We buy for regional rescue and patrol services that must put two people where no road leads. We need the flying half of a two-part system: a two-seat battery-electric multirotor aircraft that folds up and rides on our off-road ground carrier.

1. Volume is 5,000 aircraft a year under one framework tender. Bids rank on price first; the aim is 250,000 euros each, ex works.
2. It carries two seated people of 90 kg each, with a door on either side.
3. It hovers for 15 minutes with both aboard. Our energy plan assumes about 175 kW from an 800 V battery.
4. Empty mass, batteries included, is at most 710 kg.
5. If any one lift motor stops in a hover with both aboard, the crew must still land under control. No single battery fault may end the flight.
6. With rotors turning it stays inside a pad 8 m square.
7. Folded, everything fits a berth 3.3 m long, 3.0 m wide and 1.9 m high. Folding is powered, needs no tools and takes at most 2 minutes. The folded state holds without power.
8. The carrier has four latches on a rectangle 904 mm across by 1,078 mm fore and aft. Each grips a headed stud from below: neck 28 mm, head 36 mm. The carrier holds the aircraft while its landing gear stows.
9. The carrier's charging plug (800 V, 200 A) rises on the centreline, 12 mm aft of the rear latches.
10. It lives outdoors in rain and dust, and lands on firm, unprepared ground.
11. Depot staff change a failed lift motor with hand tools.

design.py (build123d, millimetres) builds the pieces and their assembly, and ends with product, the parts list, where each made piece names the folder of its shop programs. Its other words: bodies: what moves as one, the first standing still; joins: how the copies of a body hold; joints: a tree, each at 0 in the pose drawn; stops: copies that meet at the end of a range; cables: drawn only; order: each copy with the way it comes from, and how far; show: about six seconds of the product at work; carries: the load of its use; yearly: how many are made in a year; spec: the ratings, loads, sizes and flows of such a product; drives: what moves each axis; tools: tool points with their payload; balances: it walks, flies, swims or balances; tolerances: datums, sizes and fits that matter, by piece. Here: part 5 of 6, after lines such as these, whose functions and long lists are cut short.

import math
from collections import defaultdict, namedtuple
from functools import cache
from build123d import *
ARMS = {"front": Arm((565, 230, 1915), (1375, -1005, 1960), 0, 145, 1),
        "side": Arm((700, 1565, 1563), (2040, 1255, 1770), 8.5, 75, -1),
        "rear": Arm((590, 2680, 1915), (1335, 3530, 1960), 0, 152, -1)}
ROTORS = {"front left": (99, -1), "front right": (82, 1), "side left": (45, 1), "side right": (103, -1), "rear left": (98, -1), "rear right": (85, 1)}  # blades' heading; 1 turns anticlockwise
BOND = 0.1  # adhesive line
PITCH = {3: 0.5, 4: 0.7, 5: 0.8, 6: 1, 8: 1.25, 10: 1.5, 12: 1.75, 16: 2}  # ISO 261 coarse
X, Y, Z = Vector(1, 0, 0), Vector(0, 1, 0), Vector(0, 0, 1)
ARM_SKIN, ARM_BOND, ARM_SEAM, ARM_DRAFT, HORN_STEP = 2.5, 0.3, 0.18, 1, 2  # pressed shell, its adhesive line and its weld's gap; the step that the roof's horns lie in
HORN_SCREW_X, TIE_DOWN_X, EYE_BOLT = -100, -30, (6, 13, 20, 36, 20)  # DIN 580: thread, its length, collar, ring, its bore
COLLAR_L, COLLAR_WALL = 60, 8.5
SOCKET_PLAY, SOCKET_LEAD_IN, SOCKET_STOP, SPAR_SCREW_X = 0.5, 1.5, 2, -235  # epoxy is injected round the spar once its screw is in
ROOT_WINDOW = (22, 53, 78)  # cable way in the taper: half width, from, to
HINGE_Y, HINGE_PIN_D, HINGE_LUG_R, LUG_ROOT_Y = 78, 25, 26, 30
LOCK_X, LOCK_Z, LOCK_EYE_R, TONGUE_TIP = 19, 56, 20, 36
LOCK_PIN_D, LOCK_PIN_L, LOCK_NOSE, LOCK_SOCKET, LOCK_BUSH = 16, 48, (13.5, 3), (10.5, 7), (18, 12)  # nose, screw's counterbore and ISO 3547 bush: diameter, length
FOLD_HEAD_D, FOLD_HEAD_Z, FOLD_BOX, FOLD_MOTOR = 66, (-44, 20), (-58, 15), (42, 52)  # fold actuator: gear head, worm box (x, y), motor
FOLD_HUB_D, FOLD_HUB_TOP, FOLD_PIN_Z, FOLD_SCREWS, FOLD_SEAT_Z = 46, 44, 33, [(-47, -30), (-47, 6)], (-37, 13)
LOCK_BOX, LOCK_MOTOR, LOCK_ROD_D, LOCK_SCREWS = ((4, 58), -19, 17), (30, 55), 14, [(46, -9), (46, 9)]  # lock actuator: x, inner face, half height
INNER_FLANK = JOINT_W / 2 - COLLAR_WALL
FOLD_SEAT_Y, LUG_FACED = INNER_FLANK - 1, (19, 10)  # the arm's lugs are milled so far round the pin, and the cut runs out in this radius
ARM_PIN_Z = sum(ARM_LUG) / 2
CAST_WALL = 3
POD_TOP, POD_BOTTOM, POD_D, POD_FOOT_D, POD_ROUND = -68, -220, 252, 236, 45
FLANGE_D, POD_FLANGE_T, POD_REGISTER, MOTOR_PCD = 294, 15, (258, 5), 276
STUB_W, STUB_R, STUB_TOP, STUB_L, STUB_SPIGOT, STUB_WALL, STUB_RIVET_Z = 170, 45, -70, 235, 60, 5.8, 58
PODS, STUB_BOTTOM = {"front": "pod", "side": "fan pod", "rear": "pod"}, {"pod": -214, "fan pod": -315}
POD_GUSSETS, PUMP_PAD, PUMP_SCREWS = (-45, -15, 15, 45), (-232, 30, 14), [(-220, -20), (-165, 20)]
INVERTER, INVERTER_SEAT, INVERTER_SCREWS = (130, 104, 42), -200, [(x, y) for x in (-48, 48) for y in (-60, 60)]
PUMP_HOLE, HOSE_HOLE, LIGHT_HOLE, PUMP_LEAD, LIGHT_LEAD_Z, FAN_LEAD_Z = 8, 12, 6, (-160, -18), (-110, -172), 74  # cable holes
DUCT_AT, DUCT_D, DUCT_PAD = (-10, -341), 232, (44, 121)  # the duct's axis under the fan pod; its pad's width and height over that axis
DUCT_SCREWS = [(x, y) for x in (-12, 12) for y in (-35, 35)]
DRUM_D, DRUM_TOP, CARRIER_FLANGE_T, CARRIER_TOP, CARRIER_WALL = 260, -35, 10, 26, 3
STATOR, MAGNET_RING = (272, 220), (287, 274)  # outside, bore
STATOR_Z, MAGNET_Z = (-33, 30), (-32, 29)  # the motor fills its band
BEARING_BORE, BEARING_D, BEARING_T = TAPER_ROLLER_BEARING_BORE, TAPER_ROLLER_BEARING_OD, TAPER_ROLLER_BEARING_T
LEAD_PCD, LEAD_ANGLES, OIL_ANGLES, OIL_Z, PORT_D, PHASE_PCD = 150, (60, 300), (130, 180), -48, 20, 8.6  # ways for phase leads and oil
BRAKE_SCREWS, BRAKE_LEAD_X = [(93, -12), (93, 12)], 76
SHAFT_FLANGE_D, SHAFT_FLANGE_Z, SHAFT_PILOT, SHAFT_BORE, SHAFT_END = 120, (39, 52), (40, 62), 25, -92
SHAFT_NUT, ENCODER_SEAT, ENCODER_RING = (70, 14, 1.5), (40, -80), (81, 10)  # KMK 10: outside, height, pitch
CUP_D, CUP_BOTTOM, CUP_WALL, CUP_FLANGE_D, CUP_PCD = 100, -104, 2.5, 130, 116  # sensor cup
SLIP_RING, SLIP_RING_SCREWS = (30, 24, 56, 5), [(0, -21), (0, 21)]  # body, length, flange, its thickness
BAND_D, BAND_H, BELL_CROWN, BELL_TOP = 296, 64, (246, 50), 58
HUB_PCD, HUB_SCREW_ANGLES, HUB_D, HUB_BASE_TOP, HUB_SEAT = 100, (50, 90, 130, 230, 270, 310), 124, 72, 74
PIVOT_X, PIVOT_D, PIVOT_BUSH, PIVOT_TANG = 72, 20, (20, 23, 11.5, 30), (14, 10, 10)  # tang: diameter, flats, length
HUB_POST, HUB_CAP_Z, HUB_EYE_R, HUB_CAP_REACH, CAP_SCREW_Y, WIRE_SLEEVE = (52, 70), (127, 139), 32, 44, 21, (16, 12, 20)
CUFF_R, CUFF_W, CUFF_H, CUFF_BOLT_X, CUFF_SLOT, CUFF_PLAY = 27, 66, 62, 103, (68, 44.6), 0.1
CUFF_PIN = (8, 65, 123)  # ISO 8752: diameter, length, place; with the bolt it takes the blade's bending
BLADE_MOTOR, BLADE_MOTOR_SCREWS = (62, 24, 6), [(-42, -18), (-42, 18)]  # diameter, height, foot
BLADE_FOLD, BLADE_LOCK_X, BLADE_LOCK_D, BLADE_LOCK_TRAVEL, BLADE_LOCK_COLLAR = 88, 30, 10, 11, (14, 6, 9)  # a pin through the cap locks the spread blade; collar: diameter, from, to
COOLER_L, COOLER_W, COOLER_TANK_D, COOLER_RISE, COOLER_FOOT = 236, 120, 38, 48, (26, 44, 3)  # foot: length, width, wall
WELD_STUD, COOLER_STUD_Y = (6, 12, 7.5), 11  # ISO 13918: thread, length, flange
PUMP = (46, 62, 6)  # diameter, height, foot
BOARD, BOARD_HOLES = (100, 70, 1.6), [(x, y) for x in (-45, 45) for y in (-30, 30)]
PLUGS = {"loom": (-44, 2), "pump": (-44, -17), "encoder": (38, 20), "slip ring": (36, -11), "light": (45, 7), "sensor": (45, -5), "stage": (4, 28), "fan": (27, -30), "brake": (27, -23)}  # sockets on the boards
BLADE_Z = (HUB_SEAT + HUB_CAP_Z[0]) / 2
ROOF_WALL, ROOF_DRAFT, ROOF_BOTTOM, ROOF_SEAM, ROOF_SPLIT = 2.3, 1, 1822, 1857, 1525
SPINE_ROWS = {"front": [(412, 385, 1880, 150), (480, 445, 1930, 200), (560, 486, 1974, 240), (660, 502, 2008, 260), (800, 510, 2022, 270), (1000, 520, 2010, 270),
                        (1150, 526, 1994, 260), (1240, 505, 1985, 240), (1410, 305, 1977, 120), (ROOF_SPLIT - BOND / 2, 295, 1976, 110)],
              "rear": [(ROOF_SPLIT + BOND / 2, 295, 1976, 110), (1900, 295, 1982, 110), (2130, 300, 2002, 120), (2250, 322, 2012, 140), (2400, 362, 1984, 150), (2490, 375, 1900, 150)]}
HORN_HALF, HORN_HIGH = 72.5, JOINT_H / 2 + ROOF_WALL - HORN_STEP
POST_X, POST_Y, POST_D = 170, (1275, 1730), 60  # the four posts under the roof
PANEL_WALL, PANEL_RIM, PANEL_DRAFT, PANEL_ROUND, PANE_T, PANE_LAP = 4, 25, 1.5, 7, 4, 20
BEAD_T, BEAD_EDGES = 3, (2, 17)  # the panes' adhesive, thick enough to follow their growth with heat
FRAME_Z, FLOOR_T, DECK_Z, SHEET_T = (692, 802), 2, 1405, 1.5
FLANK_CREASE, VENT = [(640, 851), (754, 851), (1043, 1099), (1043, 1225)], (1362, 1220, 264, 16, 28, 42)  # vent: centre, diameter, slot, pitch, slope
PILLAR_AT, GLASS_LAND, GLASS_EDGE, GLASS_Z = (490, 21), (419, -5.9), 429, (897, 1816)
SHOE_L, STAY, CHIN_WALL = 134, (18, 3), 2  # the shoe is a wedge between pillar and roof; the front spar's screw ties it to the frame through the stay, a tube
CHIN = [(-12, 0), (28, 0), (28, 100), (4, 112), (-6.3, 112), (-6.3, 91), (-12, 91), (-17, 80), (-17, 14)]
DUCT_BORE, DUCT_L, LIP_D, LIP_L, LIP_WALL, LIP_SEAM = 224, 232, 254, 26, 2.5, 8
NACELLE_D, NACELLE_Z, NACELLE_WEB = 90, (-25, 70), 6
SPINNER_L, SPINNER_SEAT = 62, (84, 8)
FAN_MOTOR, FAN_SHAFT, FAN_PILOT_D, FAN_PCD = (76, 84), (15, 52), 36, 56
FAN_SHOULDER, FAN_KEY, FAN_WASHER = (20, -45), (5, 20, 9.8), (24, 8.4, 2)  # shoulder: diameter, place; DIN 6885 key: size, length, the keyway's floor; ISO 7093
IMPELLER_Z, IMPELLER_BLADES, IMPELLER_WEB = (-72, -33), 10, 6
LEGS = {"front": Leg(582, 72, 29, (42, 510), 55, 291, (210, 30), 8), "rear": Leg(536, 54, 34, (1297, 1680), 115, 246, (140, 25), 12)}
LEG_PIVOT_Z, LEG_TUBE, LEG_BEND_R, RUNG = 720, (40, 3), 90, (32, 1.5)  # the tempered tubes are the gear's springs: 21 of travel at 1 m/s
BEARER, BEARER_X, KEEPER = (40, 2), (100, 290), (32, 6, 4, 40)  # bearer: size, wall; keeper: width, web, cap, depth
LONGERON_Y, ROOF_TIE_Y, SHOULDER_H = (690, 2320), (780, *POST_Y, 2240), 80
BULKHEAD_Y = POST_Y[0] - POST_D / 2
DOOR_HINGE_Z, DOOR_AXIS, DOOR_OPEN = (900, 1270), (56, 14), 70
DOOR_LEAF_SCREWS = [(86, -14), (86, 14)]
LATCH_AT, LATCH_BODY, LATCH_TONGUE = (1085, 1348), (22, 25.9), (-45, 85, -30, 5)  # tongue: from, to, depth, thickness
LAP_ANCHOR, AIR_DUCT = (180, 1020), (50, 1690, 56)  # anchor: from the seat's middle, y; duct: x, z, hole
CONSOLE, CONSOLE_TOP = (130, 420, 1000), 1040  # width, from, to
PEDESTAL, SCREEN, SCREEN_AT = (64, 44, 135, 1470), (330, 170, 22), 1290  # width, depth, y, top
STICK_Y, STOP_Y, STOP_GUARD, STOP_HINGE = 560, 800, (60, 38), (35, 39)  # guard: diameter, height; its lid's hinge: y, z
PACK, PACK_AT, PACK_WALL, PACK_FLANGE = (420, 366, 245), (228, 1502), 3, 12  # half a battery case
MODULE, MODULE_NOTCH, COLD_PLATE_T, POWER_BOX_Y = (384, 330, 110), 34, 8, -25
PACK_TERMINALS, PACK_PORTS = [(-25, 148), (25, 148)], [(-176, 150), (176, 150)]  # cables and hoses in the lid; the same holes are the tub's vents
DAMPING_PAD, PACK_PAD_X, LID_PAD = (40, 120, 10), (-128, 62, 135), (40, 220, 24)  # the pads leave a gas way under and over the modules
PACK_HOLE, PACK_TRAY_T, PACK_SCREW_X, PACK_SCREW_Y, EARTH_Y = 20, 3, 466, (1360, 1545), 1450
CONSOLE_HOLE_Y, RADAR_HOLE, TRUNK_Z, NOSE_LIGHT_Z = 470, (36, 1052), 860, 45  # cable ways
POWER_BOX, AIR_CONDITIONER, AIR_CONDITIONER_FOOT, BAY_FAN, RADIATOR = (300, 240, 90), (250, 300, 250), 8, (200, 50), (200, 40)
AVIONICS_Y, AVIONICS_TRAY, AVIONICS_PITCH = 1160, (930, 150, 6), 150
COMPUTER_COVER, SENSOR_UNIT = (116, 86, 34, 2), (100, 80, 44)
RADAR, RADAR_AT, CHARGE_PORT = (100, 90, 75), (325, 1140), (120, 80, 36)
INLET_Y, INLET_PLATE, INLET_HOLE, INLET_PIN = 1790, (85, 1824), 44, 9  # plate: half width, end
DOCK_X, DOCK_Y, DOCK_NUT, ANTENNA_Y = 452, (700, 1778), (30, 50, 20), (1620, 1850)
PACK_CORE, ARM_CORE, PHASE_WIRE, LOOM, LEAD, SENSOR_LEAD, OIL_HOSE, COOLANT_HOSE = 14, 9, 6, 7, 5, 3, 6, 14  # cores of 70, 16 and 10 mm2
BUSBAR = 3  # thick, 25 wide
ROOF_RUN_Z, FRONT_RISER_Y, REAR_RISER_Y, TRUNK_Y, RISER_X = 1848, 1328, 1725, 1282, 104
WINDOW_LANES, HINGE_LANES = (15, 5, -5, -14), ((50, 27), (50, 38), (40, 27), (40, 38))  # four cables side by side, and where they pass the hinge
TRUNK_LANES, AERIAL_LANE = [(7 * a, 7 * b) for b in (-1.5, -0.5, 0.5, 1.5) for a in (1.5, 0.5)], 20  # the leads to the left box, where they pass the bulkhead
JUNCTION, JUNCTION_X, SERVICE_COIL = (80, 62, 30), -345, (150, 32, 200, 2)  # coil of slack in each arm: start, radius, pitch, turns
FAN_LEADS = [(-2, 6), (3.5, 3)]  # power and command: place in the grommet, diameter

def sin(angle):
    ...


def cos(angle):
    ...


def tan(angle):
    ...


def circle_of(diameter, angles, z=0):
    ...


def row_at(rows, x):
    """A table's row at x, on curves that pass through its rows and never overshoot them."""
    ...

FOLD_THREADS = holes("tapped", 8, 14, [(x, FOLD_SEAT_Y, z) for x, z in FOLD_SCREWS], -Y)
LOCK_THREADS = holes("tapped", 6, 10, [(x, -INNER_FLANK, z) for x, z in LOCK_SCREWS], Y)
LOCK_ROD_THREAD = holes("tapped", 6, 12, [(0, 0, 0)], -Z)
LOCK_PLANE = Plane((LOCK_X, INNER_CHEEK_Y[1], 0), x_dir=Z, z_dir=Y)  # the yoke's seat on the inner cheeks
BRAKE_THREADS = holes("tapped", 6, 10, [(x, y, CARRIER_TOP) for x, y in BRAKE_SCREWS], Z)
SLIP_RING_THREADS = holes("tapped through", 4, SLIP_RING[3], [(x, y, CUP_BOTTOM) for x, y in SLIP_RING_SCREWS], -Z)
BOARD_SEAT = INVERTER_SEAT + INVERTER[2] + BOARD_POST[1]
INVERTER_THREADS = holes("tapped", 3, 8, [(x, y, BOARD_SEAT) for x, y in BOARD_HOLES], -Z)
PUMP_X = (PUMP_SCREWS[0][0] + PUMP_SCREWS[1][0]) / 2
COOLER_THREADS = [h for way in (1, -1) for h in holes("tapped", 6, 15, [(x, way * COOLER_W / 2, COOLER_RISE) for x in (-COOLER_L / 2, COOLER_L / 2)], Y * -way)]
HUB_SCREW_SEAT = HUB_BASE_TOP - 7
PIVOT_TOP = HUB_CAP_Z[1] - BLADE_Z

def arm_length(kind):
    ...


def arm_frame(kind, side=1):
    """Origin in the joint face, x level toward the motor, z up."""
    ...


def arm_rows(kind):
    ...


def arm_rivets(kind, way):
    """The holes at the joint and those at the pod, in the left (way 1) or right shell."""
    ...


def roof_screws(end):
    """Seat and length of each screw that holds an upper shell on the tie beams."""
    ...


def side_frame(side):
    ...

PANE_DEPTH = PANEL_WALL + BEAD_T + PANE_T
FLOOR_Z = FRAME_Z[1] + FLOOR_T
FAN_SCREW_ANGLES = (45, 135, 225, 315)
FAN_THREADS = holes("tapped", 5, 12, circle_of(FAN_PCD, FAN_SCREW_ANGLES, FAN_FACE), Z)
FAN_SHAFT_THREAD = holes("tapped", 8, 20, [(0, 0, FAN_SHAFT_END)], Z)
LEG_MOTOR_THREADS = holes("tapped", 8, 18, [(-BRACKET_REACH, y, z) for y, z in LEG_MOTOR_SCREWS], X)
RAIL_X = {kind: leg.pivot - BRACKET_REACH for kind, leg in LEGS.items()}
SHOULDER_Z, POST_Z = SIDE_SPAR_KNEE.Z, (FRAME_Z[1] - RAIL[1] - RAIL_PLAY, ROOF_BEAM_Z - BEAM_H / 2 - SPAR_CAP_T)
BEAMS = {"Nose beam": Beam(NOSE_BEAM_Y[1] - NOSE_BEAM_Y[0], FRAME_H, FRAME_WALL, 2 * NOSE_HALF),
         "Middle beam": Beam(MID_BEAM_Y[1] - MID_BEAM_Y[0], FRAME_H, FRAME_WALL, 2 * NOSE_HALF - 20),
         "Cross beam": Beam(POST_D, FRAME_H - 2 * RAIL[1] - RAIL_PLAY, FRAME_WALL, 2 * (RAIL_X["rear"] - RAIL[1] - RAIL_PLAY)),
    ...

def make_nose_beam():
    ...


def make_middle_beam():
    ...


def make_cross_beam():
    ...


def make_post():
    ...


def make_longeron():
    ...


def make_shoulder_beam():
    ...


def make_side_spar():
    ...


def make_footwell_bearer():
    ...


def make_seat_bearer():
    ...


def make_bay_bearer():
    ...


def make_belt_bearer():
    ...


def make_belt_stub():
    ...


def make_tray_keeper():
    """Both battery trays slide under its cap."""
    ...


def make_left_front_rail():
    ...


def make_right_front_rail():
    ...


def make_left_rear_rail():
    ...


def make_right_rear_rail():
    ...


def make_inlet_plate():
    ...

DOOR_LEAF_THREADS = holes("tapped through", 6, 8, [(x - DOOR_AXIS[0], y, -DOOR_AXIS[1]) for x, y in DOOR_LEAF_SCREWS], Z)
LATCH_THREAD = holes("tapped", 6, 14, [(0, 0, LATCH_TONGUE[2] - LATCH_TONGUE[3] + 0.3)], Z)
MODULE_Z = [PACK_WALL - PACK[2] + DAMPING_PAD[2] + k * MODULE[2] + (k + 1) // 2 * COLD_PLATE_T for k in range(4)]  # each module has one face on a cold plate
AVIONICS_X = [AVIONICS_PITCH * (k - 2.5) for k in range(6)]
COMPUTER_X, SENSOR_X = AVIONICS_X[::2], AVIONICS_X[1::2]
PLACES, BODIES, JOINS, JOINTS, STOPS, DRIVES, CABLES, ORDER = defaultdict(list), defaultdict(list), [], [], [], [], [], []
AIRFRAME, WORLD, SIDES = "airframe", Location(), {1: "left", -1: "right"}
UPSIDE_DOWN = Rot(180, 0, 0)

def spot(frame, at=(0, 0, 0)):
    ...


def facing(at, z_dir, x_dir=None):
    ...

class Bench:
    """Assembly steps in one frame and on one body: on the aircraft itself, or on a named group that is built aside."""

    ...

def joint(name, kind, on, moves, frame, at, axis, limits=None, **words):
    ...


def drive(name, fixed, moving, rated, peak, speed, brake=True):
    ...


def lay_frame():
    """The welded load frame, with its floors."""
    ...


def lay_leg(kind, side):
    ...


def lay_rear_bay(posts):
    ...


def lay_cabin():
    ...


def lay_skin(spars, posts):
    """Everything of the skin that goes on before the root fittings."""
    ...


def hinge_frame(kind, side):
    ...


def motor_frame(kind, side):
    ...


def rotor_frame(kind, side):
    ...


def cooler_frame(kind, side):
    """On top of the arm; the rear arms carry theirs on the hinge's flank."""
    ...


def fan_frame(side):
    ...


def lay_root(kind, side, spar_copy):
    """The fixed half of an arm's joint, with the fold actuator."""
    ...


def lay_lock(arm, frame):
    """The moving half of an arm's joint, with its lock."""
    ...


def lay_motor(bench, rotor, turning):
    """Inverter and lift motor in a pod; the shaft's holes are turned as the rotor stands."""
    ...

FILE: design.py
def lay_rotor(bench, hand):
    """Folding hub and blades; both blades fold toward +y."""
    rotor, hub, cap = bench.body, bench.aside(f"{bench.body} hub"), bench.aside(f"{bench.body} cap")
    for group, piece, z, way in ((hub, "Hub", HUB_SEAT, 1), (cap, "Hub cap", HUB_CAP_Z[0], -1)):
        plate = group.fit(piece)
        group.move([group.copy("Blade bush", facing((x, 0, z), Z * way), press=plate) for x in (-PIVOT_X, PIVOT_X)], Z * way * 30)
        if group is hub:
            hub.fit("Dowel sleeve", Pos(0, 0, HUB_CAP_Z[0]), Z * 30, press=plate)
    bench.mount(hub, Z * 40)
    bench.screws("Screw M8x25", circle_of(HUB_PCD, HUB_SCREW_ANGLES, HUB_SCREW_SEAT), Z)
    swings = [bench.at(bench.frame * Rot(0, 0, 180 * k) * Pos(PIVOT_X, 0, BLADE_Z), f"{rotor} blade {k + 1}") for k in range(2)]
    for swing in swings:
        root = swing.aside(f"{swing.body} cuff")
        root.cross_pin((0, 0, 0), Y, [root.fit("Blade cuff"), root.fit("Blade pin", WORLD, Z * 90)])
        swing.mount(root, Z * 40)
    bench.mount(cap, Z * 50)
    bench.screws("Screw M10x30", [(0, y, HUB_CAP_Z[1]) for y in (-CAP_SCREW_Y, CAP_SCREW_Y)], Z)
    for swing, way in zip(swings, (1, -1)):
        top = swing.at(swing.frame * Pos(0, 0, PIVOT_TOP), rotor)
        lock = f"{swing.body} lock"
        case, output, pin = top.copy("Blade actuator case"), top.copy("Blade actuator output", body=swing.body), top.copy("Blade actuator pin", Pos(BLADE_LOCK_X, 0, 0), lock)
        top.move([case, output, pin], Z * 40)
        top.screws("Screw M5x16", [(x, y, BLADE_MOTOR[2]) for x, y in BLADE_MOTOR_SCREWS], Z)
        blade = swing.aside(swing.body, swing.frame * Pos(-PIVOT_X, 0, 0))
        lower = blade.fit(f"{hand} blade lower skin")
        inside = [blade.fit(piece, WORLD, Z * 100, glue=lower) for piece in (f"{hand} blade spar", f"{hand} foam core")]  # epoxy
        blade.fit(f"{hand} blade upper skin", WORLD, Z * 100, glue=[lower, *inside])
        swing.mount(blade, X * 100)
        swing.fit("Spring pin", facing((CUFF_PIN[2], 0, 0), Y, X), Y * 80, press=[BODIES[swing.body][0], inside[0]])
        swing.screws("Screw M12x85", [(CUFF_BOLT_X, -way * CUFF_W / 2, 0)], Y * -way, 100)
        swing.screws("Lock nut M12", [(CUFF_BOLT_X, way * CUFF_W / 2, 0)], Y * way)
        joint(lock, "slide", rotor, lock, top.frame, (BLADE_LOCK_X, 0, 0), Z, [0, BLADE_LOCK_TRAVEL])
        STOPS.extend({"joint": lock, "at": end, "between": [pin, case]} for end in (0, BLADE_LOCK_TRAVEL))
        drive(lock, case, pin, 150, 250, 20)
        joint(f"{swing.body} fold", "hinge", rotor, swing.body, swing.frame, (0, 0, 0), Z * way, [0, BLADE_FOLD], after={lock: BLADE_LOCK_TRAVEL})
        drive(f"{swing.body} fold", case, output, 12, 24, 15)


def lay_fan(arm, side):
    name = f"{SIDES[side]} yaw fan"
    bench = arm.aside(name, fan_frame(side))
    spin, duct = bench.at(body=name), bench.fit("Fan duct")
    case, shaft = bench.copy("Fan motor stator"), spin.copy("Fan motor shaft")
    bench.move([case, shaft], Z * 200)
    bench.screws("Screw M5x16", circle_of(FAN_PCD, FAN_SCREW_ANGLES, NACELLE_Z[0]), -Z)
    wheel = spin.fit("Fan impeller", WORLD, Z * -100)
    spin.fit("Fan washer", Pos(0, 0, IMPELLER_Z[0]) * UPSIDE_DOWN, Z * -60)
    spin.screws("Screw M8x20", [(0, 0, IMPELLER_Z[0] - FAN_WASHER[2])], -Z)
    spin.fit("Spinner", facing((0, 0, IMPELLER_Z[0] + SPINNER_SEAT[1]), -Z), Z * -60, glue=wheel)
    bench.fit("Spinner", Pos(0, 0, NACELLE_Z[1] - SPINNER_SEAT[1]), Z * 60, glue=duct)
    for way in (1, -1):
        bench.fit("Duct lip", facing((0, 0, way * DUCT_L / 2), Z * way), Z * way * 50, glue=duct)
    arm.mount(bench, Z * -150)
    arm.screws("Screw M6x12", [(DUCT_AT[0] + x, y, POD_BOTTOM + CAST_WALL) for x, y in DUCT_SCREWS], Z)
    joint(name, "hinge", arm.body, name, bench.frame, (0, 0, 0), Z)
    drive(name, case, shaft, 5, 9, 12000 * 6, brake=False)

def lay_arm(kind, side, fold_output):
    name = f"{kind} {SIDES[side]}"
    arm, rotor, turn = f"{name} arm", f"{name} rotor", ROTORS[name][1]
    bench = Bench(arm_frame(kind, side), arm, arm)
    tip = bench.at(motor_frame(kind, side))
    knuckle_bench, fitting = lay_lock(arm, hinge_frame(kind, side))
    shells = [bench.fit(f"{kind.title()} arm right shell")]
    shells.append(bench.fit(f"{kind.title()} arm left shell", WORLD, Y * 200, weld=shells[0]))
    seat, under_cooler = bench.at(cooler_frame(kind, side)), [shells[ARMS[kind].hinge_side * side > 0]] * 2 if kind == "rear" else shells
    studs = [((x, y), shell) for x in (-COOLER_L / 2, COOLER_L / 2) for y, shell in zip((-COOLER_STUD_Y, COOLER_STUD_Y), under_cooler)]
    seat.move([seat.copy("Weld stud", Pos(*at, -tan(ARM_DRAFT) * COOLER_STUD_Y * (kind != "rear")), weld=shell) for at, shell in studs], Z * 30)
    JOINS.extend([shell, fitting, "glue"] for shell in shells)
    bench.at(hinge_frame(kind, side)).mount(knuckle_bench, X * -100)
    mount = tip.fit(PODS[kind].capitalize(), WORLD, X * 100, glue=shells)
    for way in (1, -1):
        for piece, places in zip(("Arm rivet", "Pod rivet"), arm_rivets(kind, way)):
            bench.move([bench.copy(piece, facing(at, Y * way)) for at in places], Y * way * 30)
    for z in LIGHT_LEAD_Z[:1 + (kind == "side")]:
        wall = (POD_FOOT_D + (POD_D - POD_FOOT_D) * (z - POD_BOTTOM) / (POD_TOP - POD_FLANGE_T - POD_BOTTOM)) / 2 - CAST_WALL
        tip.fit("Light grommet", facing((wall - 0.5, 0, z), -X), X * -20, Z * 130, glue=mount)
    light = tip.fit("Navigation light", facing((POD_D / 2 + 17, 0, POD_TOP - POD_FLANGE_T), -Z, Y), X * 40, glue=mount)
    if kind == "side":
        tip.fit("Obstacle sensor", facing((POD_D / 2 + 33, 0, POD_TOP - 70), X, Z), X * 30, glue=light)
        tip.fit("Fan grommet", Location((DUCT_AT[0], -side * FAN_LEAD_Z, POD_BOTTOM + CAST_WALL + 0.7), (0, 0, 90 - 90 * side)), Z * 170, glue=mount)
        lay_fan(tip, side)
    stator, magnets = lay_motor(tip, rotor, rotor_frame(kind, side))
    joint(rotor, "hinge", arm, rotor, tip.frame, (0, 0, 0), Z * turn)
    drive(rotor, stator, magnets, 200, 340, 1900 * 6)
    tip.fit("Pod grommet", Pos(*PUMP_LEAD, POD_TOP), Z * 20, X * -40, glue=mount)
    tip.fit("Oil pump", WORLD, Z * 150)
    tip.screws("Button screw M6x20", [(x, y, POD_TOP + PUMP[2]) for x, y in PUMP_SCREWS], Z)
    seat.move([seat.copy("Cooler bracket", Pos(x, 0, 0), glue=sorted(set(under_cooler))) for x in (-COOLER_L / 2, COOLER_L / 2)], Z * 30)  # bedded in epoxy
    seat.screws("Lock nut M6", [(*at, COOLER_FOOT[2]) for at, _ in studs], Z)
    seat.fit("Oil cooler", WORLD, Z * 60)
    for way in (1, -1):
        seat.screws("Button screw M6x16", [(x, way * (COOLER_W / 2 + COOLER_FOOT[2]), COOLER_RISE) for x in (-COOLER_L / 2, COOLER_L / 2)], Y * way)
    line = Bench(hinge_frame(kind, side), arm)
    line.mount(bench, X * 100)
    pin = line.fit("Hinge pin", Pos(0, HINGE_Y, 0), Z * 200)
    for z, hub in ((FOLD_PIN_Z, fold_output), (ARM_PIN_Z, fitting)):
        line.cross_pin((0, HINGE_Y, z), Y, [hub, pin])
    bolt = line.at(line.frame * Location(LOCK_PLANE), f"{arm} lock")
    bolt.move([bolt.copy("Lock pin", Pos(x, 0, 0)) for x in (-LOCK_Z, LOCK_Z)], Z * -90)
    bolt.screws("Screw M6x50", [(x, 0, LOCK_SOCKET[1] - LOCK_PIN_L) for x in (-LOCK_Z, LOCK_Z)], -Z, 70)  # tightened with the pins home, so that they lie in line
    lay_rotor(line.at(rotor_frame(kind, side), rotor), "CCW" if turn > 0 else "CW")


def lay_door(side):
    hand, frame = SIDES[side], side_frame(side)
    door, latch, turn = f"{hand} door", f"{hand} door latch", Rot(0, 0, 90 - 90 * side)
    bench = Bench(frame, door, door)
    leaf = bench.fit(f"{hand.title()} door")
    adhesive = bench.pour(f"{hand.title()} window bead", Pos(0, 0, -PANE_DEPTH), glue=leaf)
    bench.fit(f"{hand.title()} door window", Pos(0, 0, -PANE_DEPTH), Z * -140, glue=adhesive)
    lock = Pos(side * LATCH_AT[0], LATCH_AT[1], 0) * turn
    catch = [bench.copy("Door latch housing", lock, glue=leaf), bench.copy("Door latch handle", lock, latch)]
    bench.move(catch, Z * 60)
    for z in DOOR_HINGE_Z:
        pin = Pos(side * DOOR_AXIS[0], z, DOOR_AXIS[1]) * turn
        hinge = [bench.copy("Door hinge frame leaf", pin, AIRFRAME, glue=f"{hand.title()} pillar-1"), bench.copy("Door hinge door leaf", pin)]
        bench.move(hinge, Z * 60)
        bench.screws("Screw M6x12", [(side * x, z + dz, -PANEL_WALL) for x, dz in DOOR_LEAF_SCREWS], -Z)
    line = Bench(frame, latch)
    line.mount(bench, Z * 300)
    through_cabin = (X * -side * 500, Z * -280, X * -side * 800)
    line.fit("Door latch tongue", lock, Z * -30, *through_cabin)
    line.screws("Screw M6x12", [(side * LATCH_AT[0], LATCH_AT[1], LATCH_TONGUE[2] - LATCH_TONGUE[3])], -Z, 30, *through_cabin)
    joint(door, "hinge", AIRFRAME, door, frame, (side * DOOR_AXIS[0], DOOR_HINGE_Z[0], DOOR_AXIS[1]), Y * -side, [0, DOOR_OPEN], after={latch: 90}, holds_by=hinge)
    joint(latch, "hinge", door, latch, frame * lock, (0, 0, 0), Z * side, holds_by=catch)


def lay_out():
    spars, posts = lay_frame()
    for kind in LEGS:
        for side in SIDES:
            lay_leg(kind, side)
    lay_cabin()
    lay_rear_bay(posts)
    lay_skin(spars, posts)
    roots = {key: lay_root(*key, spar_copy) for key, spar_copy in spars.items()}
    line = Bench()
    for end, piece in (("front", "Upper roof shell"), ("rear", "Upper tail shell")):
        line.fit(piece, WORLD, Z * 200)
        for seat, length in roof_screws(end):
            line.screws(f"Screw M5x{length}", [seat], Z, 80)
        line.screws("Button screw M5x10", [spot(arm_frame(end, side), (HORN_SCREW_X, 0, HORN_HIGH)) for side in SIDES], Z)
    for y in ANTENNA_Y:
        fore, aft = (row_at(SPINE_ROWS["rear"], y + dy)[2] for dy in (-30, 30))
        line.fit("Satellite antenna", facing((0, y, (fore + aft) / 2 + BOND / 2), (0, fore - aft, 60)), Z * 30, glue="Upper tail shell-1")
    for side in SIDES:
        lay_door(side)
    glass = facing((0, GLASS_LAND[1] - BEAD_T, 0), -Y, X)
    line.fit("Windscreen", glass, Y * -500, glue=line.pour("Windscreen bead", glass, glue=["Chin rail-1", "Left pillar-1", "Right pillar-1"]))
    for key, (_, output) in roots.items():
        lay_arm(*key, output)


lay_out()


# ======== Cables

ORANGE, SHEATH = "#e8731a rubber", "black rubber"
BOX_TOP = FRAME_Z[1] + PACK_TRAY_T + 2 * PACK[2] + POWER_BOX[2]
BOX_Z, BOX_SIDE, BOX_INSIDE = BOX_TOP - POWER_BOX[2] / 2, PACK_AT[0] + POWER_BOX[0] / 2, PACK_AT[0] - POWER_BOX[0] / 2
BOX_FRONT, BOX_BACK = (PACK_AT[1] + POWER_BOX_Y + way * POWER_BOX[1] / 2 for way in (-1, 1))


def run(frame, *points, body=AIRFRAME):
    return [[body, spot(frame, point)] for point in points]


def sided(side, *points):
    return run(WORLD, *[(side * x, y, z) for x, y, z in points])


def cable(d, finish, *runs):
    CABLES.append({"d": d, "finish": finish, "through": [point for stretch in runs for point in stretch]})


def arm_middle(kind, x):
    return sum(row_at(arm_rows(kind), x)[1:3]) / 2


def wire_arm(kind, side):
    """Plus, minus, flight loom and folding loom: up the pylon to the junction under the spar, and from there round the hinge and through the arm."""
    arm, hinge, motor, level = f"{kind} {SIDES[side]} arm", hinge_frame(kind, side), motor_frame(kind, side), arm_frame(kind, side)
    upright, window = ARMS[kind].hinge_side * side, sum(ROOT_WINDOW[1:]) / 2
    fold_motor = Vector(FOLD_BOX[0] - FOLD_MOTOR[1], (FOLD_BOX[1] + FOLD_SEAT_Y) / 2, sum(FOLD_HEAD_Z) / 2)
    (start, radius, pitch, turns), sockets = SERVICE_COIL, [JUNCTION_X + way * JUNCTION[0] / 2 for way in (-1, 1)]
    for k, (lane, (y, z)) in enumerate(zip(WINDOW_LANES, HINGE_LANES)):
        across, apart = lane * ARMS[kind].hinge_side, lane + math.copysign(STAY[0] / 2 + 1, lane)
        x, over = RISER_X + (across if kind == "front" else -across), BOX_BACK - 47 + 22 * side + across
        riser = {"front": [(x, BOX_FRONT + 20, BOX_TOP), (x, BOX_FRONT + 10, BOX_TOP + 50), (x, FRONT_RISER_Y, SHOULDER_Z + 20), (x, FRONT_RISER_Y, 1700), (x, FRONT_RISER_Y - 10, 1800), (x, BULKHEAD_Y + 10, ROOF_RUN_Z),
                           (x, 1160, ROOF_RUN_Z), (x + 15, 960, ROOF_RUN_Z)],
                 "side": [(-BOX_INSIDE, over, BOX_Z + 20), (-BOX_INSIDE / 2, over, BOX_Z + 25), (BOX_INSIDE, over + 15, BOX_TOP + 25), (POST_X, 1630 + across, 1424)],
                 "rear": [(x, BOX_BACK, BOX_Z), (x, BOX_BACK + 80, BOX_Z + 15), (x, REAR_RISER_Y, 1440), (x, REAR_RISER_Y, 1570), (x, REAR_RISER_Y, 1700), (x, REAR_RISER_Y + 5, 1805), (x, REAR_RISER_Y + 55, ROOF_RUN_Z),
                          (x, 1870, ROOF_RUN_Z), (x + 15, 2090, ROOF_RUN_Z)]}[kind]
        size = ((ARM_CORE, ORANGE), (ARM_CORE, ORANGE), (LOOM, SHEATH), (LEAD, SHEATH))[k]
        cable(*size, sided(side, *riser), run(hinge, *[(at, beside, -upright * window) for at, beside in ((-540, lane), (sockets[0] - 45, apart), (sockets[0], apart))[kind == "side":]]))
        feed = run(hinge, *[(at, beside, -upright * window) for at, beside in ((sockets[1], apart), (-270, apart), (SPAR_SCREW_X, apart), (-185, lane), (-160, lane))])
        past = run(hinge, (-25, y - 5, z), (0, y, z)) + run(hinge, (35, y - 1, z), (75, y - 12, z), body=arm)
        if k == 3:
            cable(*size, feed, run(hinge, (-138, 0, -upright * 42), fold_motor + Vector(-22, -10, -upright * 4), fold_motor))
            bight = [(at, 0, arm_middle(kind, at) + upright * up) for at, up in ((170, 16), (240, 18), (260, 0), (240, -18), (170, -12))]
            cable(*size, run(hinge, fold_motor + Vector(30, 0, FOLD_MOTOR[0] / 2), (-64, y - 2, z - 6)), past, run(level, *bight, body=arm),
                  run(hinge, *[(LOCK_BOX[0][1] + LOCK_MOTOR[1] + out, (LOCK_BOX[1] - INNER_FLANK) / 2 + out / 2, 0) for out in (18, 0)], body=arm))
            continue
        climb = [(-122, lane - 16, z - 80), (-98, lane - 16, z - 35), (-66, y - 42, z)] if upright > 0 else [(-115, lane + 4, z + 22), (-70, y - 24, z + 6)]
        coil = [(start + pitch * n / 8, 45 * n) for n in range(8 * turns + 1)] + [(at, 45) for at in range(start + pitch * turns + 70, int(arm_length(kind)) - STUB_L - STUB_SPIGOT - 60, 130)]
        slack = [(at, upright * radius * cos(angle + 10 + 40 * k), arm_middle(kind, at) + upright * radius * sin(angle + 10 + 40 * k)) for at, angle in coil]
        pole, end = (14, -14, PLUGS["loom"][1])[k], (-INVERTER[0] / 2, INVERTER_SEAT + 32) if k < 2 else (PLUGS["loom"][0], BOARD_SEAT + BOARD[2])
        cable(*size, feed, run(hinge, *climb), past, run(level, *slack, body=arm), run(motor, (-STUB_L, pole, -142), (-POD_D / 2, pole, end[1] + 14), (end[0], pole, end[1]), body=arm))


def wire_pod(kind, side):
    name, frame, cooler = f"{kind} {SIDES[side]}", motor_frame(kind, side), cooler_frame(kind, side)
    arm, pad, port = f"{name} arm", BOARD_SEAT + BOARD[2], LEAD_PCD / 2

    def pod_run(*points, turn=0):
        return run(frame * Rot(0, 0, turn), *points, body=arm)

    def to_stator(turn, out=0, across=0):
        return pod_run(*[(port + out, across, z) for z in (-12, CARRIER_TOP - 12, CARRIER_TOP)], (port + out + 6, 1.2 * across, 38), ((port + out + STATOR[1] / 2 + 8) / 2, 1.6 * across, 43), (STATOR[1] / 2 + 8, 2 * across, STATOR_Z[1]), turn=turn)
    for turn, way in zip(LEAD_ANGLES, (1, -1)):
        for out, across, _ in circle_of(PHASE_PCD, (0, 120, 240)):
            x = 20 - 3 * way * across
            cable(PHASE_WIRE, ORANGE, pod_run((x, way * INVERTER[1] / 2, INVERTER_SEAT + 30), (x + 6, way * 76, -148)), pod_run((port + out + 3, across, -80), turn=turn), to_stator(turn, out, across))
    way, tank = ARMS[kind].hinge_side * side, (COOLER_L + COOLER_TANK_D) / 2
    inlet = Vector(PUMP_X - 44, 0, POD_TOP + PUMP[1] - 16)
    stubs = [run(cooler, (tank, y, COOLER_RISE), (tank + 15, y, COOLER_RISE), body=arm) for y in (-15, 40)]
    over = [pod_run((-335, way * y, z)) if kind == "rear" else [] for y, z in ((105, -62), (115, -52))]
    inward, plate = [pod_run(*[(DRUM_D / 2 + out, 0, OIL_Z) for out in (10, 0, -12, -24)], turn=turn) for turn in OIL_ANGLES], INVERTER_SEAT + INVERTER[2]
    # The oil runs from the cooler to the pump, through the inverter's plate and the stator, and back
    cable(OIL_HOSE, SHEATH, stubs[0], over[0], pod_run(inlet - X * 15, inlet))
    cable(OIL_HOSE, SHEATH, pod_run((PUMP_X + 40, 0, OIL_Z)), inward[1], pod_run((-92, 14, -72), (-80, 32, -115), (-58, 42, plate + 15), (-58, 42, plate)))
    cable(OIL_HOSE, SHEATH, pod_run((-58, -42, plate), (-58, -42, plate + 16), (-76, -36, -100), (-port - 2, -6, -55)), to_stator(OIL_ANGLES[1]))
    cable(OIL_HOSE, SHEATH, stubs[1], over[1], pod_run((-240, 52, -38), (-170, 108, -45), (-115, 126, OIL_Z)), inward[0], pod_run((port + 10, 0, OIL_Z + 10), turn=OIL_ANGLES[0]), to_stator(OIL_ANGLES[0]))
    cable(SENSOR_LEAD, SHEATH, pod_run((33, 14, CUP_BOTTOM + 10), (33, 22, CUP_BOTTOM + 1), (34, 23, CUP_BOTTOM - 15), (*PLUGS["encoder"], pad)))
    cable(SENSOR_LEAD, SHEATH, pod_run((SLIP_RING[0] / 2, 0, CUP_BOTTOM - 16), (32, -6, CUP_BOTTOM - 24), (*PLUGS["slip ring"], pad)))
    cable(SENSOR_LEAD, SHEATH, pod_run(*[(BRAKE_LEAD_X, 0, z) for z in (CARRIER_TOP, 0, -70)], (56, -20, -112), (30, -23, pad + 18), (*PLUGS["brake"], pad)))
    cable(LEAD, SHEATH, pod_run((PUMP_X + 14, -18, POD_TOP + 22), *[(*PUMP_LEAD, POD_TOP + up) for up in (13, 4, -4, -12, -20)], (-140, -22, -122), (-75, -22, -126), (*PLUGS["pump"], pad)))
    cable(SENSOR_LEAD, SHEATH, pod_run((POD_D / 2 + 1, 0, LIGHT_LEAD_Z[0]), (112, 0, LIGHT_LEAD_Z[0]), (100, 0, LIGHT_LEAD_Z[0] - 1), (*PLUGS["light"], pad)))
    x, y = PLUGS["stage"]
    cable(SENSOR_LEAD, SHEATH, pod_run((x, y, pad), (x, y + 1, pad + 12), (x, y + 10, pad + 20), (x, y + 19, pad + 12), (x, y + 20, INVERTER_SEAT + INVERTER[2])))
    for way in (1, -1):
        cable(SENSOR_LEAD, SHEATH, run(rotor_frame(kind, side), *[(way * 2, 0, z) for z in (SHAFT_END + 14, BELL_TOP, HUB_CAP_Z[0] - 10, HUB_CAP_Z[1] - 2)], (way * (PIVOT_X - 56), 0, HUB_CAP_Z[1] + 14), body=f"{name} rotor"))
    if kind == "side":
        cable(SENSOR_LEAD, SHEATH, pod_run((178, 0, POD_TOP - 84), (160, 0, LIGHT_LEAD_Z[1]), (130, 0, LIGHT_LEAD_Z[1]), (112, 0, LIGHT_LEAD_Z[1]), (100, 0, LIGHT_LEAD_Z[1] + 1), (72, 0, -136), (*PLUGS["sensor"], pad)))
        ends = run(fan_frame(side), (FAN_LEADS[0][0], 174, INVERTER[1] / 2), body=arm), pod_run((10, -side * 66, pad + 4), (32, PLUGS["fan"][1] - side * 22, pad + 20), (*PLUGS["fan"], pad))
        for (x, size), finish, end in zip(FAN_LEADS, (ORANGE, SHEATH), ends):
            cable(size, finish, run(fan_frame(side), (x, FAN_MOTOR[0] / 2, NACELLE_Z[1] - 14), (x, 55, NACELLE_Z[1] - 12), *[(x, up, FAN_LEAD_Z) for up in (92, 108, 130, 152)], body=arm), end)


def wire_body():
    lanes = {side: iter([(side * x, z) for x, z in TRUNK_LANES]) for side in SIDES}

    def trunk(side, *points, since=None):
        """On through the console and the bulkhead, and up to that side's distribution box."""
        x, z = next(lanes[side])
        floor = [(x, y, FLOOR_Z + 16 + z) for y in (520, 700, CONSOLE[2] - 60, CONSOLE[2] + 10) if since and y > since] + ([(x, AVIONICS_Y - 70, TRUNK_Z - 12 + z), (x, AVIONICS_Y, TRUNK_Z + z)] if since else [])
        cable(LEAD, SHEATH, run(WORLD, *points, *floor, *[(x, BULKHEAD_Y + y, TRUNK_Z + z) for y in (-14, -3, 8)], (x, TRUNK_Y - z, TRUNK_Z + 60), (2 * x, TRUNK_Y - z, 1060), (4 * x, TRUNK_Y - z, BOX_Z - 80),
                                (side * RISER_X + x, BOX_FRONT - 35, BOX_Z + 2 * z), (side * RISER_X + 2 * x, BOX_FRONT, BOX_Z + 2 * z)))

    def under_floor(x):
        return [(x, CONSOLE_HOLE_Y - 70, FRAME_Z[1] - 30), (x, CONSOLE_HOLE_Y - 20, FRAME_Z[1] - 22), (x, CONSOLE_HOLE_Y + 3, FLOOR_Z + 4)]
    for side in (-1, 1):
        trunk(side, *[(side * x, sum(LEGS["front"].tubes) / 2, sum(FRAME_Z) / 2) for x in (RAIL_X["front"], *BEARER_X[::-1])], (side * 40, 320, FRAME_Z[1] - 45), *under_floor(side * 10), since=CONSOLE_HOLE_Y)
    for x, head in ((-4, [(0, PEDESTAL[2] + PEDESTAL[1] / 2, SCREEN_AT), (-2, PEDESTAL[2] + 4, SCREEN_AT - 8), (-4, PEDESTAL[2], SCREEN_AT - 50)]), (4, [(4, *PEDESTAL[2:])])):
        trunk(math.copysign(1, x), *head, (x, PEDESTAL[2], FLOOR_Z + 60), (x, PEDESTAL[2], FLOOR_Z), (x, PEDESTAL[2] + 40, FRAME_Z[1] - 30), *under_floor(x), since=CONSOLE_HOLE_Y)
    trunk(-1, (0, CHIN[-1][0], FLOOR_Z + NOSE_LIGHT_Z), (0, CHIN[1][0] + 8, FLOOR_Z + NOSE_LIGHT_Z), (-48, PEDESTAL[2] - 20, FLOOR_Z + 20), (-30, 250, FLOOR_Z + 12), (0, CONSOLE[1], FLOOR_Z + 16), since=CONSOLE[1])
    for side in SIDES:
        for y, deep in ((STICK_Y, 60), (STOP_Y, 45)):
            trunk(side, (side * 5, y, CONSOLE_TOP - deep), (side * 7, y + 20, FLOOR_Z + 80), since=y)
    trunk(1, (*RADAR_AT, FRAME_Z[0] - 1), (RADAR_AT[0] - 15, RADAR_AT[1], FRAME_Z[0] + 35), (75, RADAR_HOLE[1] + 10, FRAME_Z[1] - 60), *[(*RADAR_HOLE, FLOOR_Z + up) for up in (-18, 5)], since=RADAR_HOLE[1])
    for x in AVIONICS_X:
        way, tray = math.copysign(1, x), FLOOR_Z + DAMPING_PAD[2] + AVIONICS_TRAY[2]
        heights, (dx, dy) = ((5 + BOARD[2], COMPUTER_COVER[2] + 6), PLUGS["loom"]) if x in COMPUTER_X else ((SENSOR_UNIT[2] - 10 * (x == SENSOR_X[1]),), (0, 22))
        trunk(way, *[(x + dx, AVIONICS_Y + dy, tray + z) for z in heights], (x + dx - way * 22, AVIONICS_Y + 24, tray + 66), (way * 24, AVIONICS_Y + 44, tray + 60))
    for y, x in zip(ANTENNA_Y, SENSOR_X[::2]):
        way, top = math.copysign(AERIAL_LANE, x), row_at(SPINE_ROWS["rear"], y)[2]
        cable(SENSOR_LEAD, SHEATH, run(WORLD, (0, y, top), (0, y, top - 50), (way, y - 50, ROOF_RUN_Z + 5), (way, y - 150, ROOF_RUN_Z), (way, FRONT_RISER_Y + 60, ROOF_RUN_Z), (way, FRONT_RISER_Y - 10, ROOF_BOTTOM - 30),
                                       (way, TRUNK_Y + 15, BOX_TOP), (way, TRUNK_Y + 10, TRUNK_Z + 80), (way, BULKHEAD_Y + 18, TRUNK_Z + 2), *[(way, BULKHEAD_Y + y, TRUNK_Z) for y in (5, -5)], (1.4 * way, BULKHEAD_Y - 18, TRUNK_Z), (3 * way, BULKHEAD_Y - 22, TRUNK_Z),
                                       (x - 2 * way, BULKHEAD_Y - 22, TRUNK_Z - 10), (x, AVIONICS_Y + SENSOR_UNIT[1] / 2, TRUNK_Z - 14)))
    cable(LOOM, ORANGE, run(WORLD, (RISER_X, PACK_AT[1], BOX_TOP), (RISER_X, PACK_AT[1], SHOULDER_Z + SHOULDER_H / 2)))
    for k, size in enumerate(((LOOM, SHEATH), (PACK_CORE, ORANGE), (PACK_CORE, ORANGE), (LOOM, SHEATH))):  # link looms and cross-tie
        cable(*size, run(WORLD, *[(way * BOX_INSIDE, BOX_FRONT + 20 + 32 * k, BOX_Z - 12 * (not way)) for way in (-1, 0, 1)]))
    for side in SIDES:
        lid, leg = BOX_TOP - POWER_BOX[2], (LEGS["rear"].pivot - 25, sum(LEGS["rear"].tubes) / 2)
        for dx, dy in PACK_TERMINALS:
            x, y, pin = PACK_AT[0] + dx, PACK_AT[1] + dy, INLET_Y + math.copysign(INLET_PIN, dx)
            cable(PACK_CORE, ORANGE, sided(side, (x, y, lid - PACK[2] + MODULE_Z[-1] + MODULE[2]), (x, y, lid + 5), (x, y - 2, lid + 20), (x, y - 20, lid + 48), (x, BOX_BACK, lid + 62)))
            cable(PACK_CORE, ORANGE, sided(side, *[(INLET_PIN, pin, FRAME_Z[0] + up) for up in (-1, 15, 40)], (16, pin, FRAME_Z[1]), (x + 60, 1785, 1120), (x + 100, 1730, BOX_Z - 25), (x + 100, BOX_BACK, BOX_Z)))
        stud, lug = EARTH_Y, FRAME_Z[1] + 4
        cable(PHASE_WIRE, "#7fae3a rubber", sided(side, (BOX_SIDE, stud, BOX_Z - 25), (PACK_SCREW_X - 25, stud, BOX_Z - 25), (PACK_SCREW_X, stud, lid - 20), (PACK_SCREW_X, stud, lug + 60), (PACK_SCREW_X, stud + 7, lug)))
        cable(AIR_DUCT[2] - 2, SHEATH, sided(side, *[(AIR_DUCT[0], y, AIR_DUCT[1]) for y in ((sum(POST_Y) - AIR_CONDITIONER[1]) / 2, BULKHEAD_Y - 4)]))  # cabin air, out and back
        cable(LEAD, SHEATH, sided(side, (*leg, LEG_PIVOT_Z + 50), (*leg, 1100), (leg[0] - 25, leg[1], BOX_Z - 35), (BOX_SIDE, leg[1], BOX_Z)))
        flank, core = side_frame(side), -PANEL_WALL - BAY_FAN[1] - RADIATOR[1] / 2
        for depth, y in ((-PANEL_WALL - BAY_FAN[1] / 2, 1420), (core, 1400)):  # fan and pump
            cable(LEAD, SHEATH, run(flank, *[(side * VENT[0], VENT[1] + RADIATOR[0] / 2 + up, depth - up / 4) for up in (0, 25)]), sided(side, (BOX_SIDE + 70, y, BOX_Z + 20), (BOX_SIDE, y, BOX_Z + 20)))
        for (dx, dy), up in zip(PACK_PORTS, (-60, 60)):
            x, y = PACK_AT[0] + dx, PACK_AT[1] + dy
            arch_way = [(x + 22, y, lid + 70), (x + 80, y, lid + 94), (BOX_SIDE, y - 10, lid + 94), (520, y - 30, lid + 40)] if dx < 0 else [(x + 25, y - 15, lid + 55), (x + 80, y - 60, lid + 50)]
            cable(COOLANT_HOSE, SHEATH, sided(side, *[(x, y, z) for z in (lid - PACK[2] + MODULE_Z[-1], lid - 30, lid, lid + 22)], *arch_way),
                  run(flank, *[(side * (VENT[0] + RADIATOR[0] / 2 + out), VENT[1] + up, core) for out in (50, 0)]))


def wire_pack(side):
    """Flat busbars put the four modules in series, and lead from the lowest to the terminal block on the highest; hoses put the cold plates in parallel."""
    frame, face = Pos(side * PACK_AT[0], PACK_AT[1], BOX_TOP - POWER_BOX[2] - PACK[2]), MODULE[1] / 2
    x, low, top = PACK_TERMINALS[0][0], MODULE_Z[0] + MODULE[2] / 2, MODULE_Z[-1] + MODULE[2] - 8
    for k in (1, 2, 3):
        cable(BUSBAR, ORANGE, run(frame, *[(90 * (-1) ** k, face + out, MODULE_Z[k] + up) for out, up in ((0, -40), (5, -36), (5, -26), (5, 26), (5, 36), (0, 40))]))
    cable(BUSBAR, ORANGE, run(frame, (x, face, low), *[(x, face + 5, z) for z in (low + 4, low + 14, top - 14, top - 4)], (x, face, top)))
    for at in PACK_PORTS:
        cable(COOLANT_HOSE, SHEATH, run(frame, (*at, MODULE_Z[1]), (*at, MODULE_Z[-1] - COLD_PLATE_T)))


def wire_up():
    wire_body()
    for side in SIDES:
        wire_pack(side)
    for kind in ARMS:
        for side in SIDES:
            wire_arm(kind, side)
            wire_pod(kind, side)


wire_up()


# ======== Pieces

CARBON, WHITE, BLACK, DARK_METAL, SILVER = "#15191e paint", "#e9ebea paint", "#17181b paint", "#25272b paint", "#cfd2d6 paint"
COMPOSITE, PROFILE, CASTING, FORGING, SHEET, ALLOY_STEEL = "PA6-GF30", "aluminium 6061-T6", "aluminium A356", "aluminium 7075-T6", "aluminium 5052-H32", "alloy steel 42CrMo4"


def made(material, finish, *names):
    return {name: {"folder": name.lower().replace(" ", "_"), "material": material, "finish": finish} for name in names}


def pair(*names):
    return [f"{hand} {name}" for name in names for hand in ("Left", "Right")]


def threads(drilled):
    return [{"male": False, "d": h.d, "pitch": PITCH[h.d], "from": list(h.at), "to": list(h.at + h.along * h.depth)} for h in drilled]


def bought(sold_as, material, finish, *parts):
    """Each part of the unit: its name, its grams and its tapped holes."""
    return {name: {"bought": sold_as, "material": material, "finish": finish, "grams": grams, **({"threads": threads(*tapped)} if tapped else {})} for name, grams, *tapped in parts}


PIECES = {
    **made(PROFILE, "aluminium", *list(BEAMS)[:-1], *pair("front rail", "rear rail"), "Side spar", "Spar cap", "Inlet plate", "Roof stay", "Tray keeper", "Flank cleat", "Door striker", "Seat mount", "Avionics tray"),
    **made(PROFILE, CARBON, "Nose beam", "Screen pedestal", "Pedestal foot", *pair("pillar"), "Pillar foot", "Pillar shoe", "Chin rail"),
    **made(SHEET, CARBON, "Cooler bracket", *(f"{kind.title()} arm {hand} shell" for kind in ARMS for hand in SIDES.values())),
    **made(SHEET, "aluminium", "Battery tray", "Belly panel"),
    **made(SHEET, DARK_METAL, "Cabin floor", "Bulkhead", "Deck panel"),
    **made("SMC", CARBON, "Upper roof shell", "Lower roof shell", "Upper tail shell", "Lower tail shell"),
    **made("SMC", WHITE, "Tail cover"),
    **made(COMPOSITE, CARBON, *pair("door", "quarter panel", "shoulder cowl"), "Sill cover", "Pylon grille"),
    **made(COMPOSITE, WHITE, *pair("flank", "shoulder fin")),
    **made("PPS-GF40", "#3a3d42 paint", *(f"{hand} blade {half} skin" for hand in ("CCW", "CW") for half in ("upper", "lower"))),
    **made(COMPOSITE, "black plastic", "Slot liner", "Seat base", "Seat back", "Console", "Sensor cup", "Duct lip", "Spinner"),
    **made("PA6-GF30 V0", "black plastic", "Battery case half"),
    **made("PC", "clear", "Windscreen", *pair("door window")),
    **made("foam", "#c9cbcd plastic", "Seat cushion", "Back cushion", "Headrest", "CCW foam core", "CW foam core"),
    **made(CASTING, DARK_METAL, "Root fitting", "Arm fitting", "Stator carrier", "Fan impeller"),  # all castings in temper T6
    **made(CASTING, CARBON, "Pod", "Fan pod", "Fan duct"),
    **made(CASTING, SILVER, "Motor bell"),
    **made("aluminium A380", "aluminium", "Computer cover"),
    **made(FORGING, "black anodised aluminium", "Hub", "Hub cap", "Blade cuff", "CCW blade spar", "CW blade spar", "Lock yoke", "Leg bracket", "Docking block"),
    **made(ALLOY_STEEL, "zinc steel", "Rotor shaft", "Hinge pin", "Lock pin", "Blade pin", "Front leg shaft", "Rear leg shaft", "Docking stud"),
    **made(ALLOY_STEEL, "ground steel", "Seal sleeve", "Bearing spacer"),
    **made(ALLOY_STEEL, BLACK, "Front leg loop", "Front rung", "Rear leg foot", "Front knuckle"),
    **made(ALLOY_STEEL, WHITE, "Rear leg strut", "Rear rung", "Rear knuckle"),
    **made("FR4", "green plastic", "Motor controller board", "Flight computer board"),
    **bought("frameless outer-rotor motor 287 x 63, 800 V, 200 N m, 340 N m peak, 1900 rpm, two windings, oil cooled", "electrical steel and copper", "copper", ("Lift motor stator", 7600), ("Lift motor rotor", 2580)),
    **bought("taper roller bearing 30210, 50 x 90 x 21.75", "bearing steel 100Cr6", "ground steel", ("Taper roller bearing outer ring", 178), ("Taper roller bearing inner ring", 362)),
    **bought("rotary shaft seal 62 x 90 x 10, type A", "rubber FKM", "black rubber", ("Shaft seal", 45)),

    "Shaft nut": {"bought": "slotted nut with locking insert KMK 10, M50 x 1.5", "material": "steel", "finish": "blackened steel", "grams": 190,
                  "threads": [{"male": False, "d": BEARING_BORE, "pitch": SHAFT_NUT[2], "from": [0, 0, 0], "to": [0, 0, SHAFT_NUT[1]]}]},
    **bought("magnetic encoder ring and reader 81, bore 40, absolute 18 bit, read from the face", "steel", "steel", ("Encoder ring", 150), ("Encoder reader", 12)),
    **bought("capsule slip ring, 6 ways, 24 V 5 A, 2500 rpm", "aluminium", "aluminium", ("Slip ring stator", 60, SLIP_RING_THREADS), ("Slip ring rotor", 30)),
    **bought("dual three-phase SiC power module 1200 V 120 A with gate drivers and link capacitor on an oil-cooled plate, 800 V", "aluminium", "aluminium", ("Inverter power stage", 1500, INVERTER_THREADS)),
    **bought("electric oil pump 24 V 60 W", "aluminium", BLACK, ("Oil pump", 380)),
    **bought("oil cooler 236 x 120, 3 kW", "aluminium", DARK_METAL, ("Oil cooler", 750, COOLER_THREADS)),
    **bought("geared hinge actuator 24 V 40 W, brushless motor, worm and planetary gearbox 4000 to 1, 120 N m, brake 0.2 N m, absolute encoder, CAN driver", "aluminium and steel", DARK_METAL,
             ("Fold actuator case", 1150, FOLD_THREADS), ("Fold actuator output", 450)),
    **bought("electric lock actuator 24 V 25 W, 1500 N, 6 mm/s, stroke 34, self-locking screw, encoder, two lock switches, CAN driver", "aluminium and steel", "aluminium",
             ("Lock actuator case", 380, LOCK_THREADS), ("Lock actuator rod", 55, LOCK_ROD_THREAD)),
    **bought("flat servo actuator 24 V 12 W, self-locking gearbox 1200 to 1, 12 N m, encoder, CAN driver, with lock pin 10 on a self-locking screw, stroke 11, and lock switch", "aluminium and steel", DARK_METAL,
             ("Blade actuator case", 290), ("Blade actuator output", 60), ("Blade actuator pin", 22)),
    **bought("parking brake with gear motor 24 V 10 W, 1000 N, stroke 2, self-locking screw, release switch, CAN driver", "aluminium and steel", DARK_METAL, ("Rotor brake case", 110, BRAKE_THREADS), ("Rotor brake pad", 22)),
    **bought("hollow-shaft actuator 24 V 70 W, brushless motor, self-locking planetary gearbox 2400 to 1, 150 N m, brake 0.5 N m, absolute encoder, CAN driver, manual release", "aluminium and steel", DARK_METAL,
             ("Leg actuator case", 2100, LEG_MOTOR_THREADS), ("Leg actuator output", 700)),
    **bought("brushless inrunner motor 76 x 84 with inverter and Hall encoder, 800 V 6 kW, 5 N m, 12000 rpm, sealed ball bearings", "aluminium and steel", "aluminium",
             ("Fan motor stator", 1930, FAN_THREADS), ("Fan motor shaft", 170, FAN_SHAFT_THREAD)),
    **bought("lithium battery module 200 V 31 Ah, 6250 Wh, part-solid electrolyte, with protection and thermistors", "aluminium", "aluminium", ("Battery module", 22500)),
    **bought("liquid cold plate 384 x 330 x 8 with through ports, filled", "aluminium", "aluminium", ("Cold plate", 1900)),
    **bought("radiator 200 x 200 x 40 with header tank and coolant pump 24 V 20 W, 90 W/K, filled", "aluminium", DARK_METAL, ("Battery radiator", 1600)),
    **bought("flame-retardant foam pad 220 x 40 x 24", "foam", "black rubber", ("Lid pad", 38)),
    **bought("sealed junction with keyed plug-in contacts, 2 x 800 V 100 A and 12 ways 24 V", "PBT-GF30 V0", "#e8731a plastic", ("Arm junction", 190)),
    **bought("power distribution unit 800 V 300 A with pack, tie and charge contactors, fuses, precharge, insulation monitor, service plug and 24 V 60 A converter", "aluminium", "aluminium", ("Power distribution box", 5500)),
    **bought("air conditioner 800 V 1500 W", "aluminium", "aluminium", ("Air conditioner", 9000)),
    **bought("axial fan 200 x 50 with finger guards, 24 V 30 W", "PBT-GF30", "black plastic", ("Bay fan", 500)),
    **bought("satellite and inertial navigation unit 24 V 8 W", "aluminium", "aluminium", ("Navigation unit", 450)),
    **bought("attitude and heading reference 24 V 4 W", "aluminium", "aluminium", ("Attitude reference", 350)),
    **bought("satellite antenna, patch", "ASA", "black plastic", ("Satellite antenna", 90)),
    **bought("radar altimeter with downward camera 24 V 10 W", "aluminium", BLACK, ("Radar altimeter", 700)),
    **bought("forward camera 24 V 3 W", "aluminium", BLACK, ("Pedestal camera", 110)),
    **bought("obstacle radar 24 V 3 W", "ASA", "black plastic", ("Obstacle sensor", 90)),
    **bought("LED position light 24 V 5 W", "PC", "black plastic", ("Navigation light", 120)),
    **bought("LED status light 24 V 2 W", "PC", "dark grey plastic", ("Nose light", 40)),
    **bought("docking charge connector 800 V 200 A", "PBT-GF30 V0", "black plastic", ("Charge connector", 600)),
    **bought("touch screen 14 inch 24 V 20 W", "aluminium", BLACK, ("Screen", 1200)),
    **bought("three-axis joystick, triple Hall sensors, spring centred, with climb knob", "PA6-GF30", "black plastic", ("Control stick base", 400), ("Control stick grip", 180)),
    **bought("sealed emergency stop switch for vehicles, 24 V 5 A, mushroom head 40 in a guard with a sprung lid, hole 22, two opening contacts", "PA6", "red plastic", ("Stop button", 60), ("Stop button lid", 11)),
    **bought("four-point harness with rotary buckle and four steel anchor plates", "polyester and steel", "black fabric", ("Harness", 1100)),
    **bought("anti-vibration pad 120 x 40 x 10", "rubber EPDM", "black rubber", ("Damping pad", 55)),
    **bought("sealing grommet for hole 8, 14 long, cable 5", "rubber EPDM", "black rubber", ("Pod grommet", 0.6)),
    **bought("sealing grommet for hole 12, 14 long, hose 6", "rubber EPDM", "black rubber", ("Hose grommet", 1.6)),
    **bought("sealing grommet for hole 12, 14 long, cables 6 and 3", "rubber EPDM", "black rubber", ("Fan grommet", 1.5)),
    **bought("sealing grommet for hole 20, three cables 6", "rubber FKM", "black rubber", ("Phase gland", 2.7)),
    **bought("sealing grommet for hole 20, hose 6", "rubber FKM", "black rubber", ("Hose gland", 3.3)),
    **bought("sealing grommet for hole 44, four cables 14", "rubber EPDM", "black rubber", ("Inlet gland", 12)),
    **bought("blanking grommet for hole 22", "rubber EPDM", "black rubber", ("Cowl plug", 2.8)),
    **bought("rubber buffer 60 x 26 x 18", "rubber EPDM", "black rubber", ("Stowage buffer", 31)),
    **bought("polyurethane glazing adhesive, bead 15 x 3, for the windscreen", "rubber PU", "black rubber", ("Windscreen bead", 170)),
    **{name: piece for hand in SIDES.values() for name, piece in bought(f"polyurethane glazing adhesive, bead 15 x 3, for the {hand} door", "rubber PU", "black rubber", (f"{hand.title()} window bead", 155)).items()},
    **bought("sealing grommet for hole 6, 4 long, cable 3", "rubber EPDM", "black rubber", ("Light grommet", 0.2)),
    **bought("sealing grommet for hole 20, cable 14", "rubber EPDM", "black rubber", ("Pack grommet", 2)),
    **bought("vent plug with bursting membrane for hole 20", "PBT-GF30 V0", "black plastic", ("Pack vent", 3)),
    **bought("cable grommet for hole 24", "rubber EPDM", "black rubber", ("Lead grommet", 1)),
    **bought("cable grommet for hole 44", "rubber EPDM", "black rubber", ("Floor grommet", 3)),
    **bought("fire-stop cable seal for hole 60, 18 cables", "silicone", "black rubber", ("Bulkhead grommet", 17)),
    **bought("aluminium spacer 6 x 3.2 x 5", "aluminium", "aluminium", ("Board spacer", 0.3)),
    **bought("torque hinge 72, 5 N m, with stop", "aluminium", BLACK, ("Door hinge frame leaf", 70), ("Door hinge door leaf", 60, DOOR_LEAF_THREADS)),
    **bought("quarter-turn latch with L handle and detent", "aluminium", BLACK, ("Door latch housing", 25), ("Door latch handle", 55, LATCH_THREAD)),
    **bought("latch tongue 85 with inside lever, 8 square", "aluminium", BLACK, ("Door latch tongue", 35)),
    **bought("flanged composite bush 25 x 28 x 16.5, flange 35", "steel with bronze and PTFE lining", "tin-plated steel", ("Hinge bush", 19)),
    **bought("flanged composite bush 20 x 23 x 11.5, flange 30", "steel with bronze and PTFE lining", "tin-plated steel", ("Blade bush", 12)),
    **bought("flanged composite bush 25 x 28 x 21.5, flange 35", "steel with bronze and PTFE lining", "tin-plated steel", ("Leg bush", 24)),
    **bought("grooved pin ISO 8740 6 x 40, steel, 40 kN in double shear", "zinc steel", "zinc steel", ("Grooved pin", 8.7)),
    **bought("slotted spring pin 8 x 65, heavy duty, zinc flake, 42 kN in double shear", "spring steel", "zinc steel", ("Spring pin", 15)),
    **bought("wrapped composite bush 16 x 18 x 12", "steel with bronze and PTFE lining", "tin-plated steel", ("Lock bush", 5)),
    **{name: {"bought": f"sealed structural blind rivet 6.4 with dome head, for a grip of {grip}", "material": "aluminium", "finish": BLACK, "grams": grams, "set": True}
       for name, grip, grams in (("Arm rivet", COLLAR_WALL, 2.4), ("Pod rivet", STUB_WALL, 2))},
    **bought("large or penny washer ISO7093 M8, 24 x 2, zinc steel", "steel", "zinc steel", ("Fan washer", 6.2)),
    "Weld stud": {"bought": "weld stud M6 x 12, ISO 13918 PT, aluminium AlMg3", "material": SHEET, "finish": BLACK, "grams": 0.9,
                  "threads": [{"male": True, "d": WELD_STUD[0], "pitch": PITCH[WELD_STUD[0]], "from": [0, 0, 1], "to": [0, 0, WELD_STUD[1]]}]},
    "Eye bolt": {"bought": "eye bolt M6, 75 kg, steel C15E, zinc-plated", "material": "forged steel C15E", "finish": "black zinc steel", "grams": 45,
                 "threads": [{"male": True, "d": EYE_BOLT[0], "pitch": PITCH[EYE_BOLT[0]], "from": [0, 0, -EYE_BOLT[1]], "to": [0, 0, 0]}]},
    **bought("dowel sleeve 16 x 12 x 20, stainless", "stainless steel 420", "ground steel", ("Dowel sleeve", 14)),
    **{name: {"bought": f"{standard} M{name.removeprefix(kind).split()[0]}", "finish": "black zinc steel"} for name in PLACES
       for kind, standard in (("Screw M", "ISO4762"), ("Button screw M", "ISO7380"), ("Lock nut M", "ISO7040")) if name.startswith(kind)},
}


def copies(name, piece):
    return [place * piece for place in PLACES[name]]


if __name__ == "__main__":
    assembly = Compound(children=[
        *copies("Middle beam", make_middle_beam()),  # Middle beam
        *copies("Left front rail", make_left_front_rail()),  # Left front rail
        *copies("Right front rail", make_right_front_rail()),  # Right front rail
        *copies("Nose beam", make_nose_beam()),  # Nose beam
        *copies("Left rear rail", make_left_rear_rail()),  # Left rear rail
        *copies("Right rear rail", make_right_rear_rail()),  # Right rear rail
        *copies("Cross beam", make_cross_beam()),  # Cross beam
        *copies("Footwell bearer", make_footwell_bearer()),  # Footwell bearer
        *copies("Seat bearer", make_seat_bearer()),  # Seat bearer
        *copies("Belt bearer", make_belt_bearer()),  # Belt bearer
        *copies("Bay bearer", make_bay_bearer()),  # Bay bearer
        *copies("Tray keeper", make_tray_keeper()),  # Tray keeper
        *copies("Inlet plate", make_inlet_plate()),  # Inlet plate
        *copies("Post", make_post()),  # Post
        *copies("Belt stub", make_belt_stub()),  # Belt stub
        *copies("Side spar", make_side_spar()),  # Side spar
        *copies("Shoulder beam", make_shoulder_beam()),  # Shoulder beam
        *copies("Longeron", make_longeron()),  # Longeron
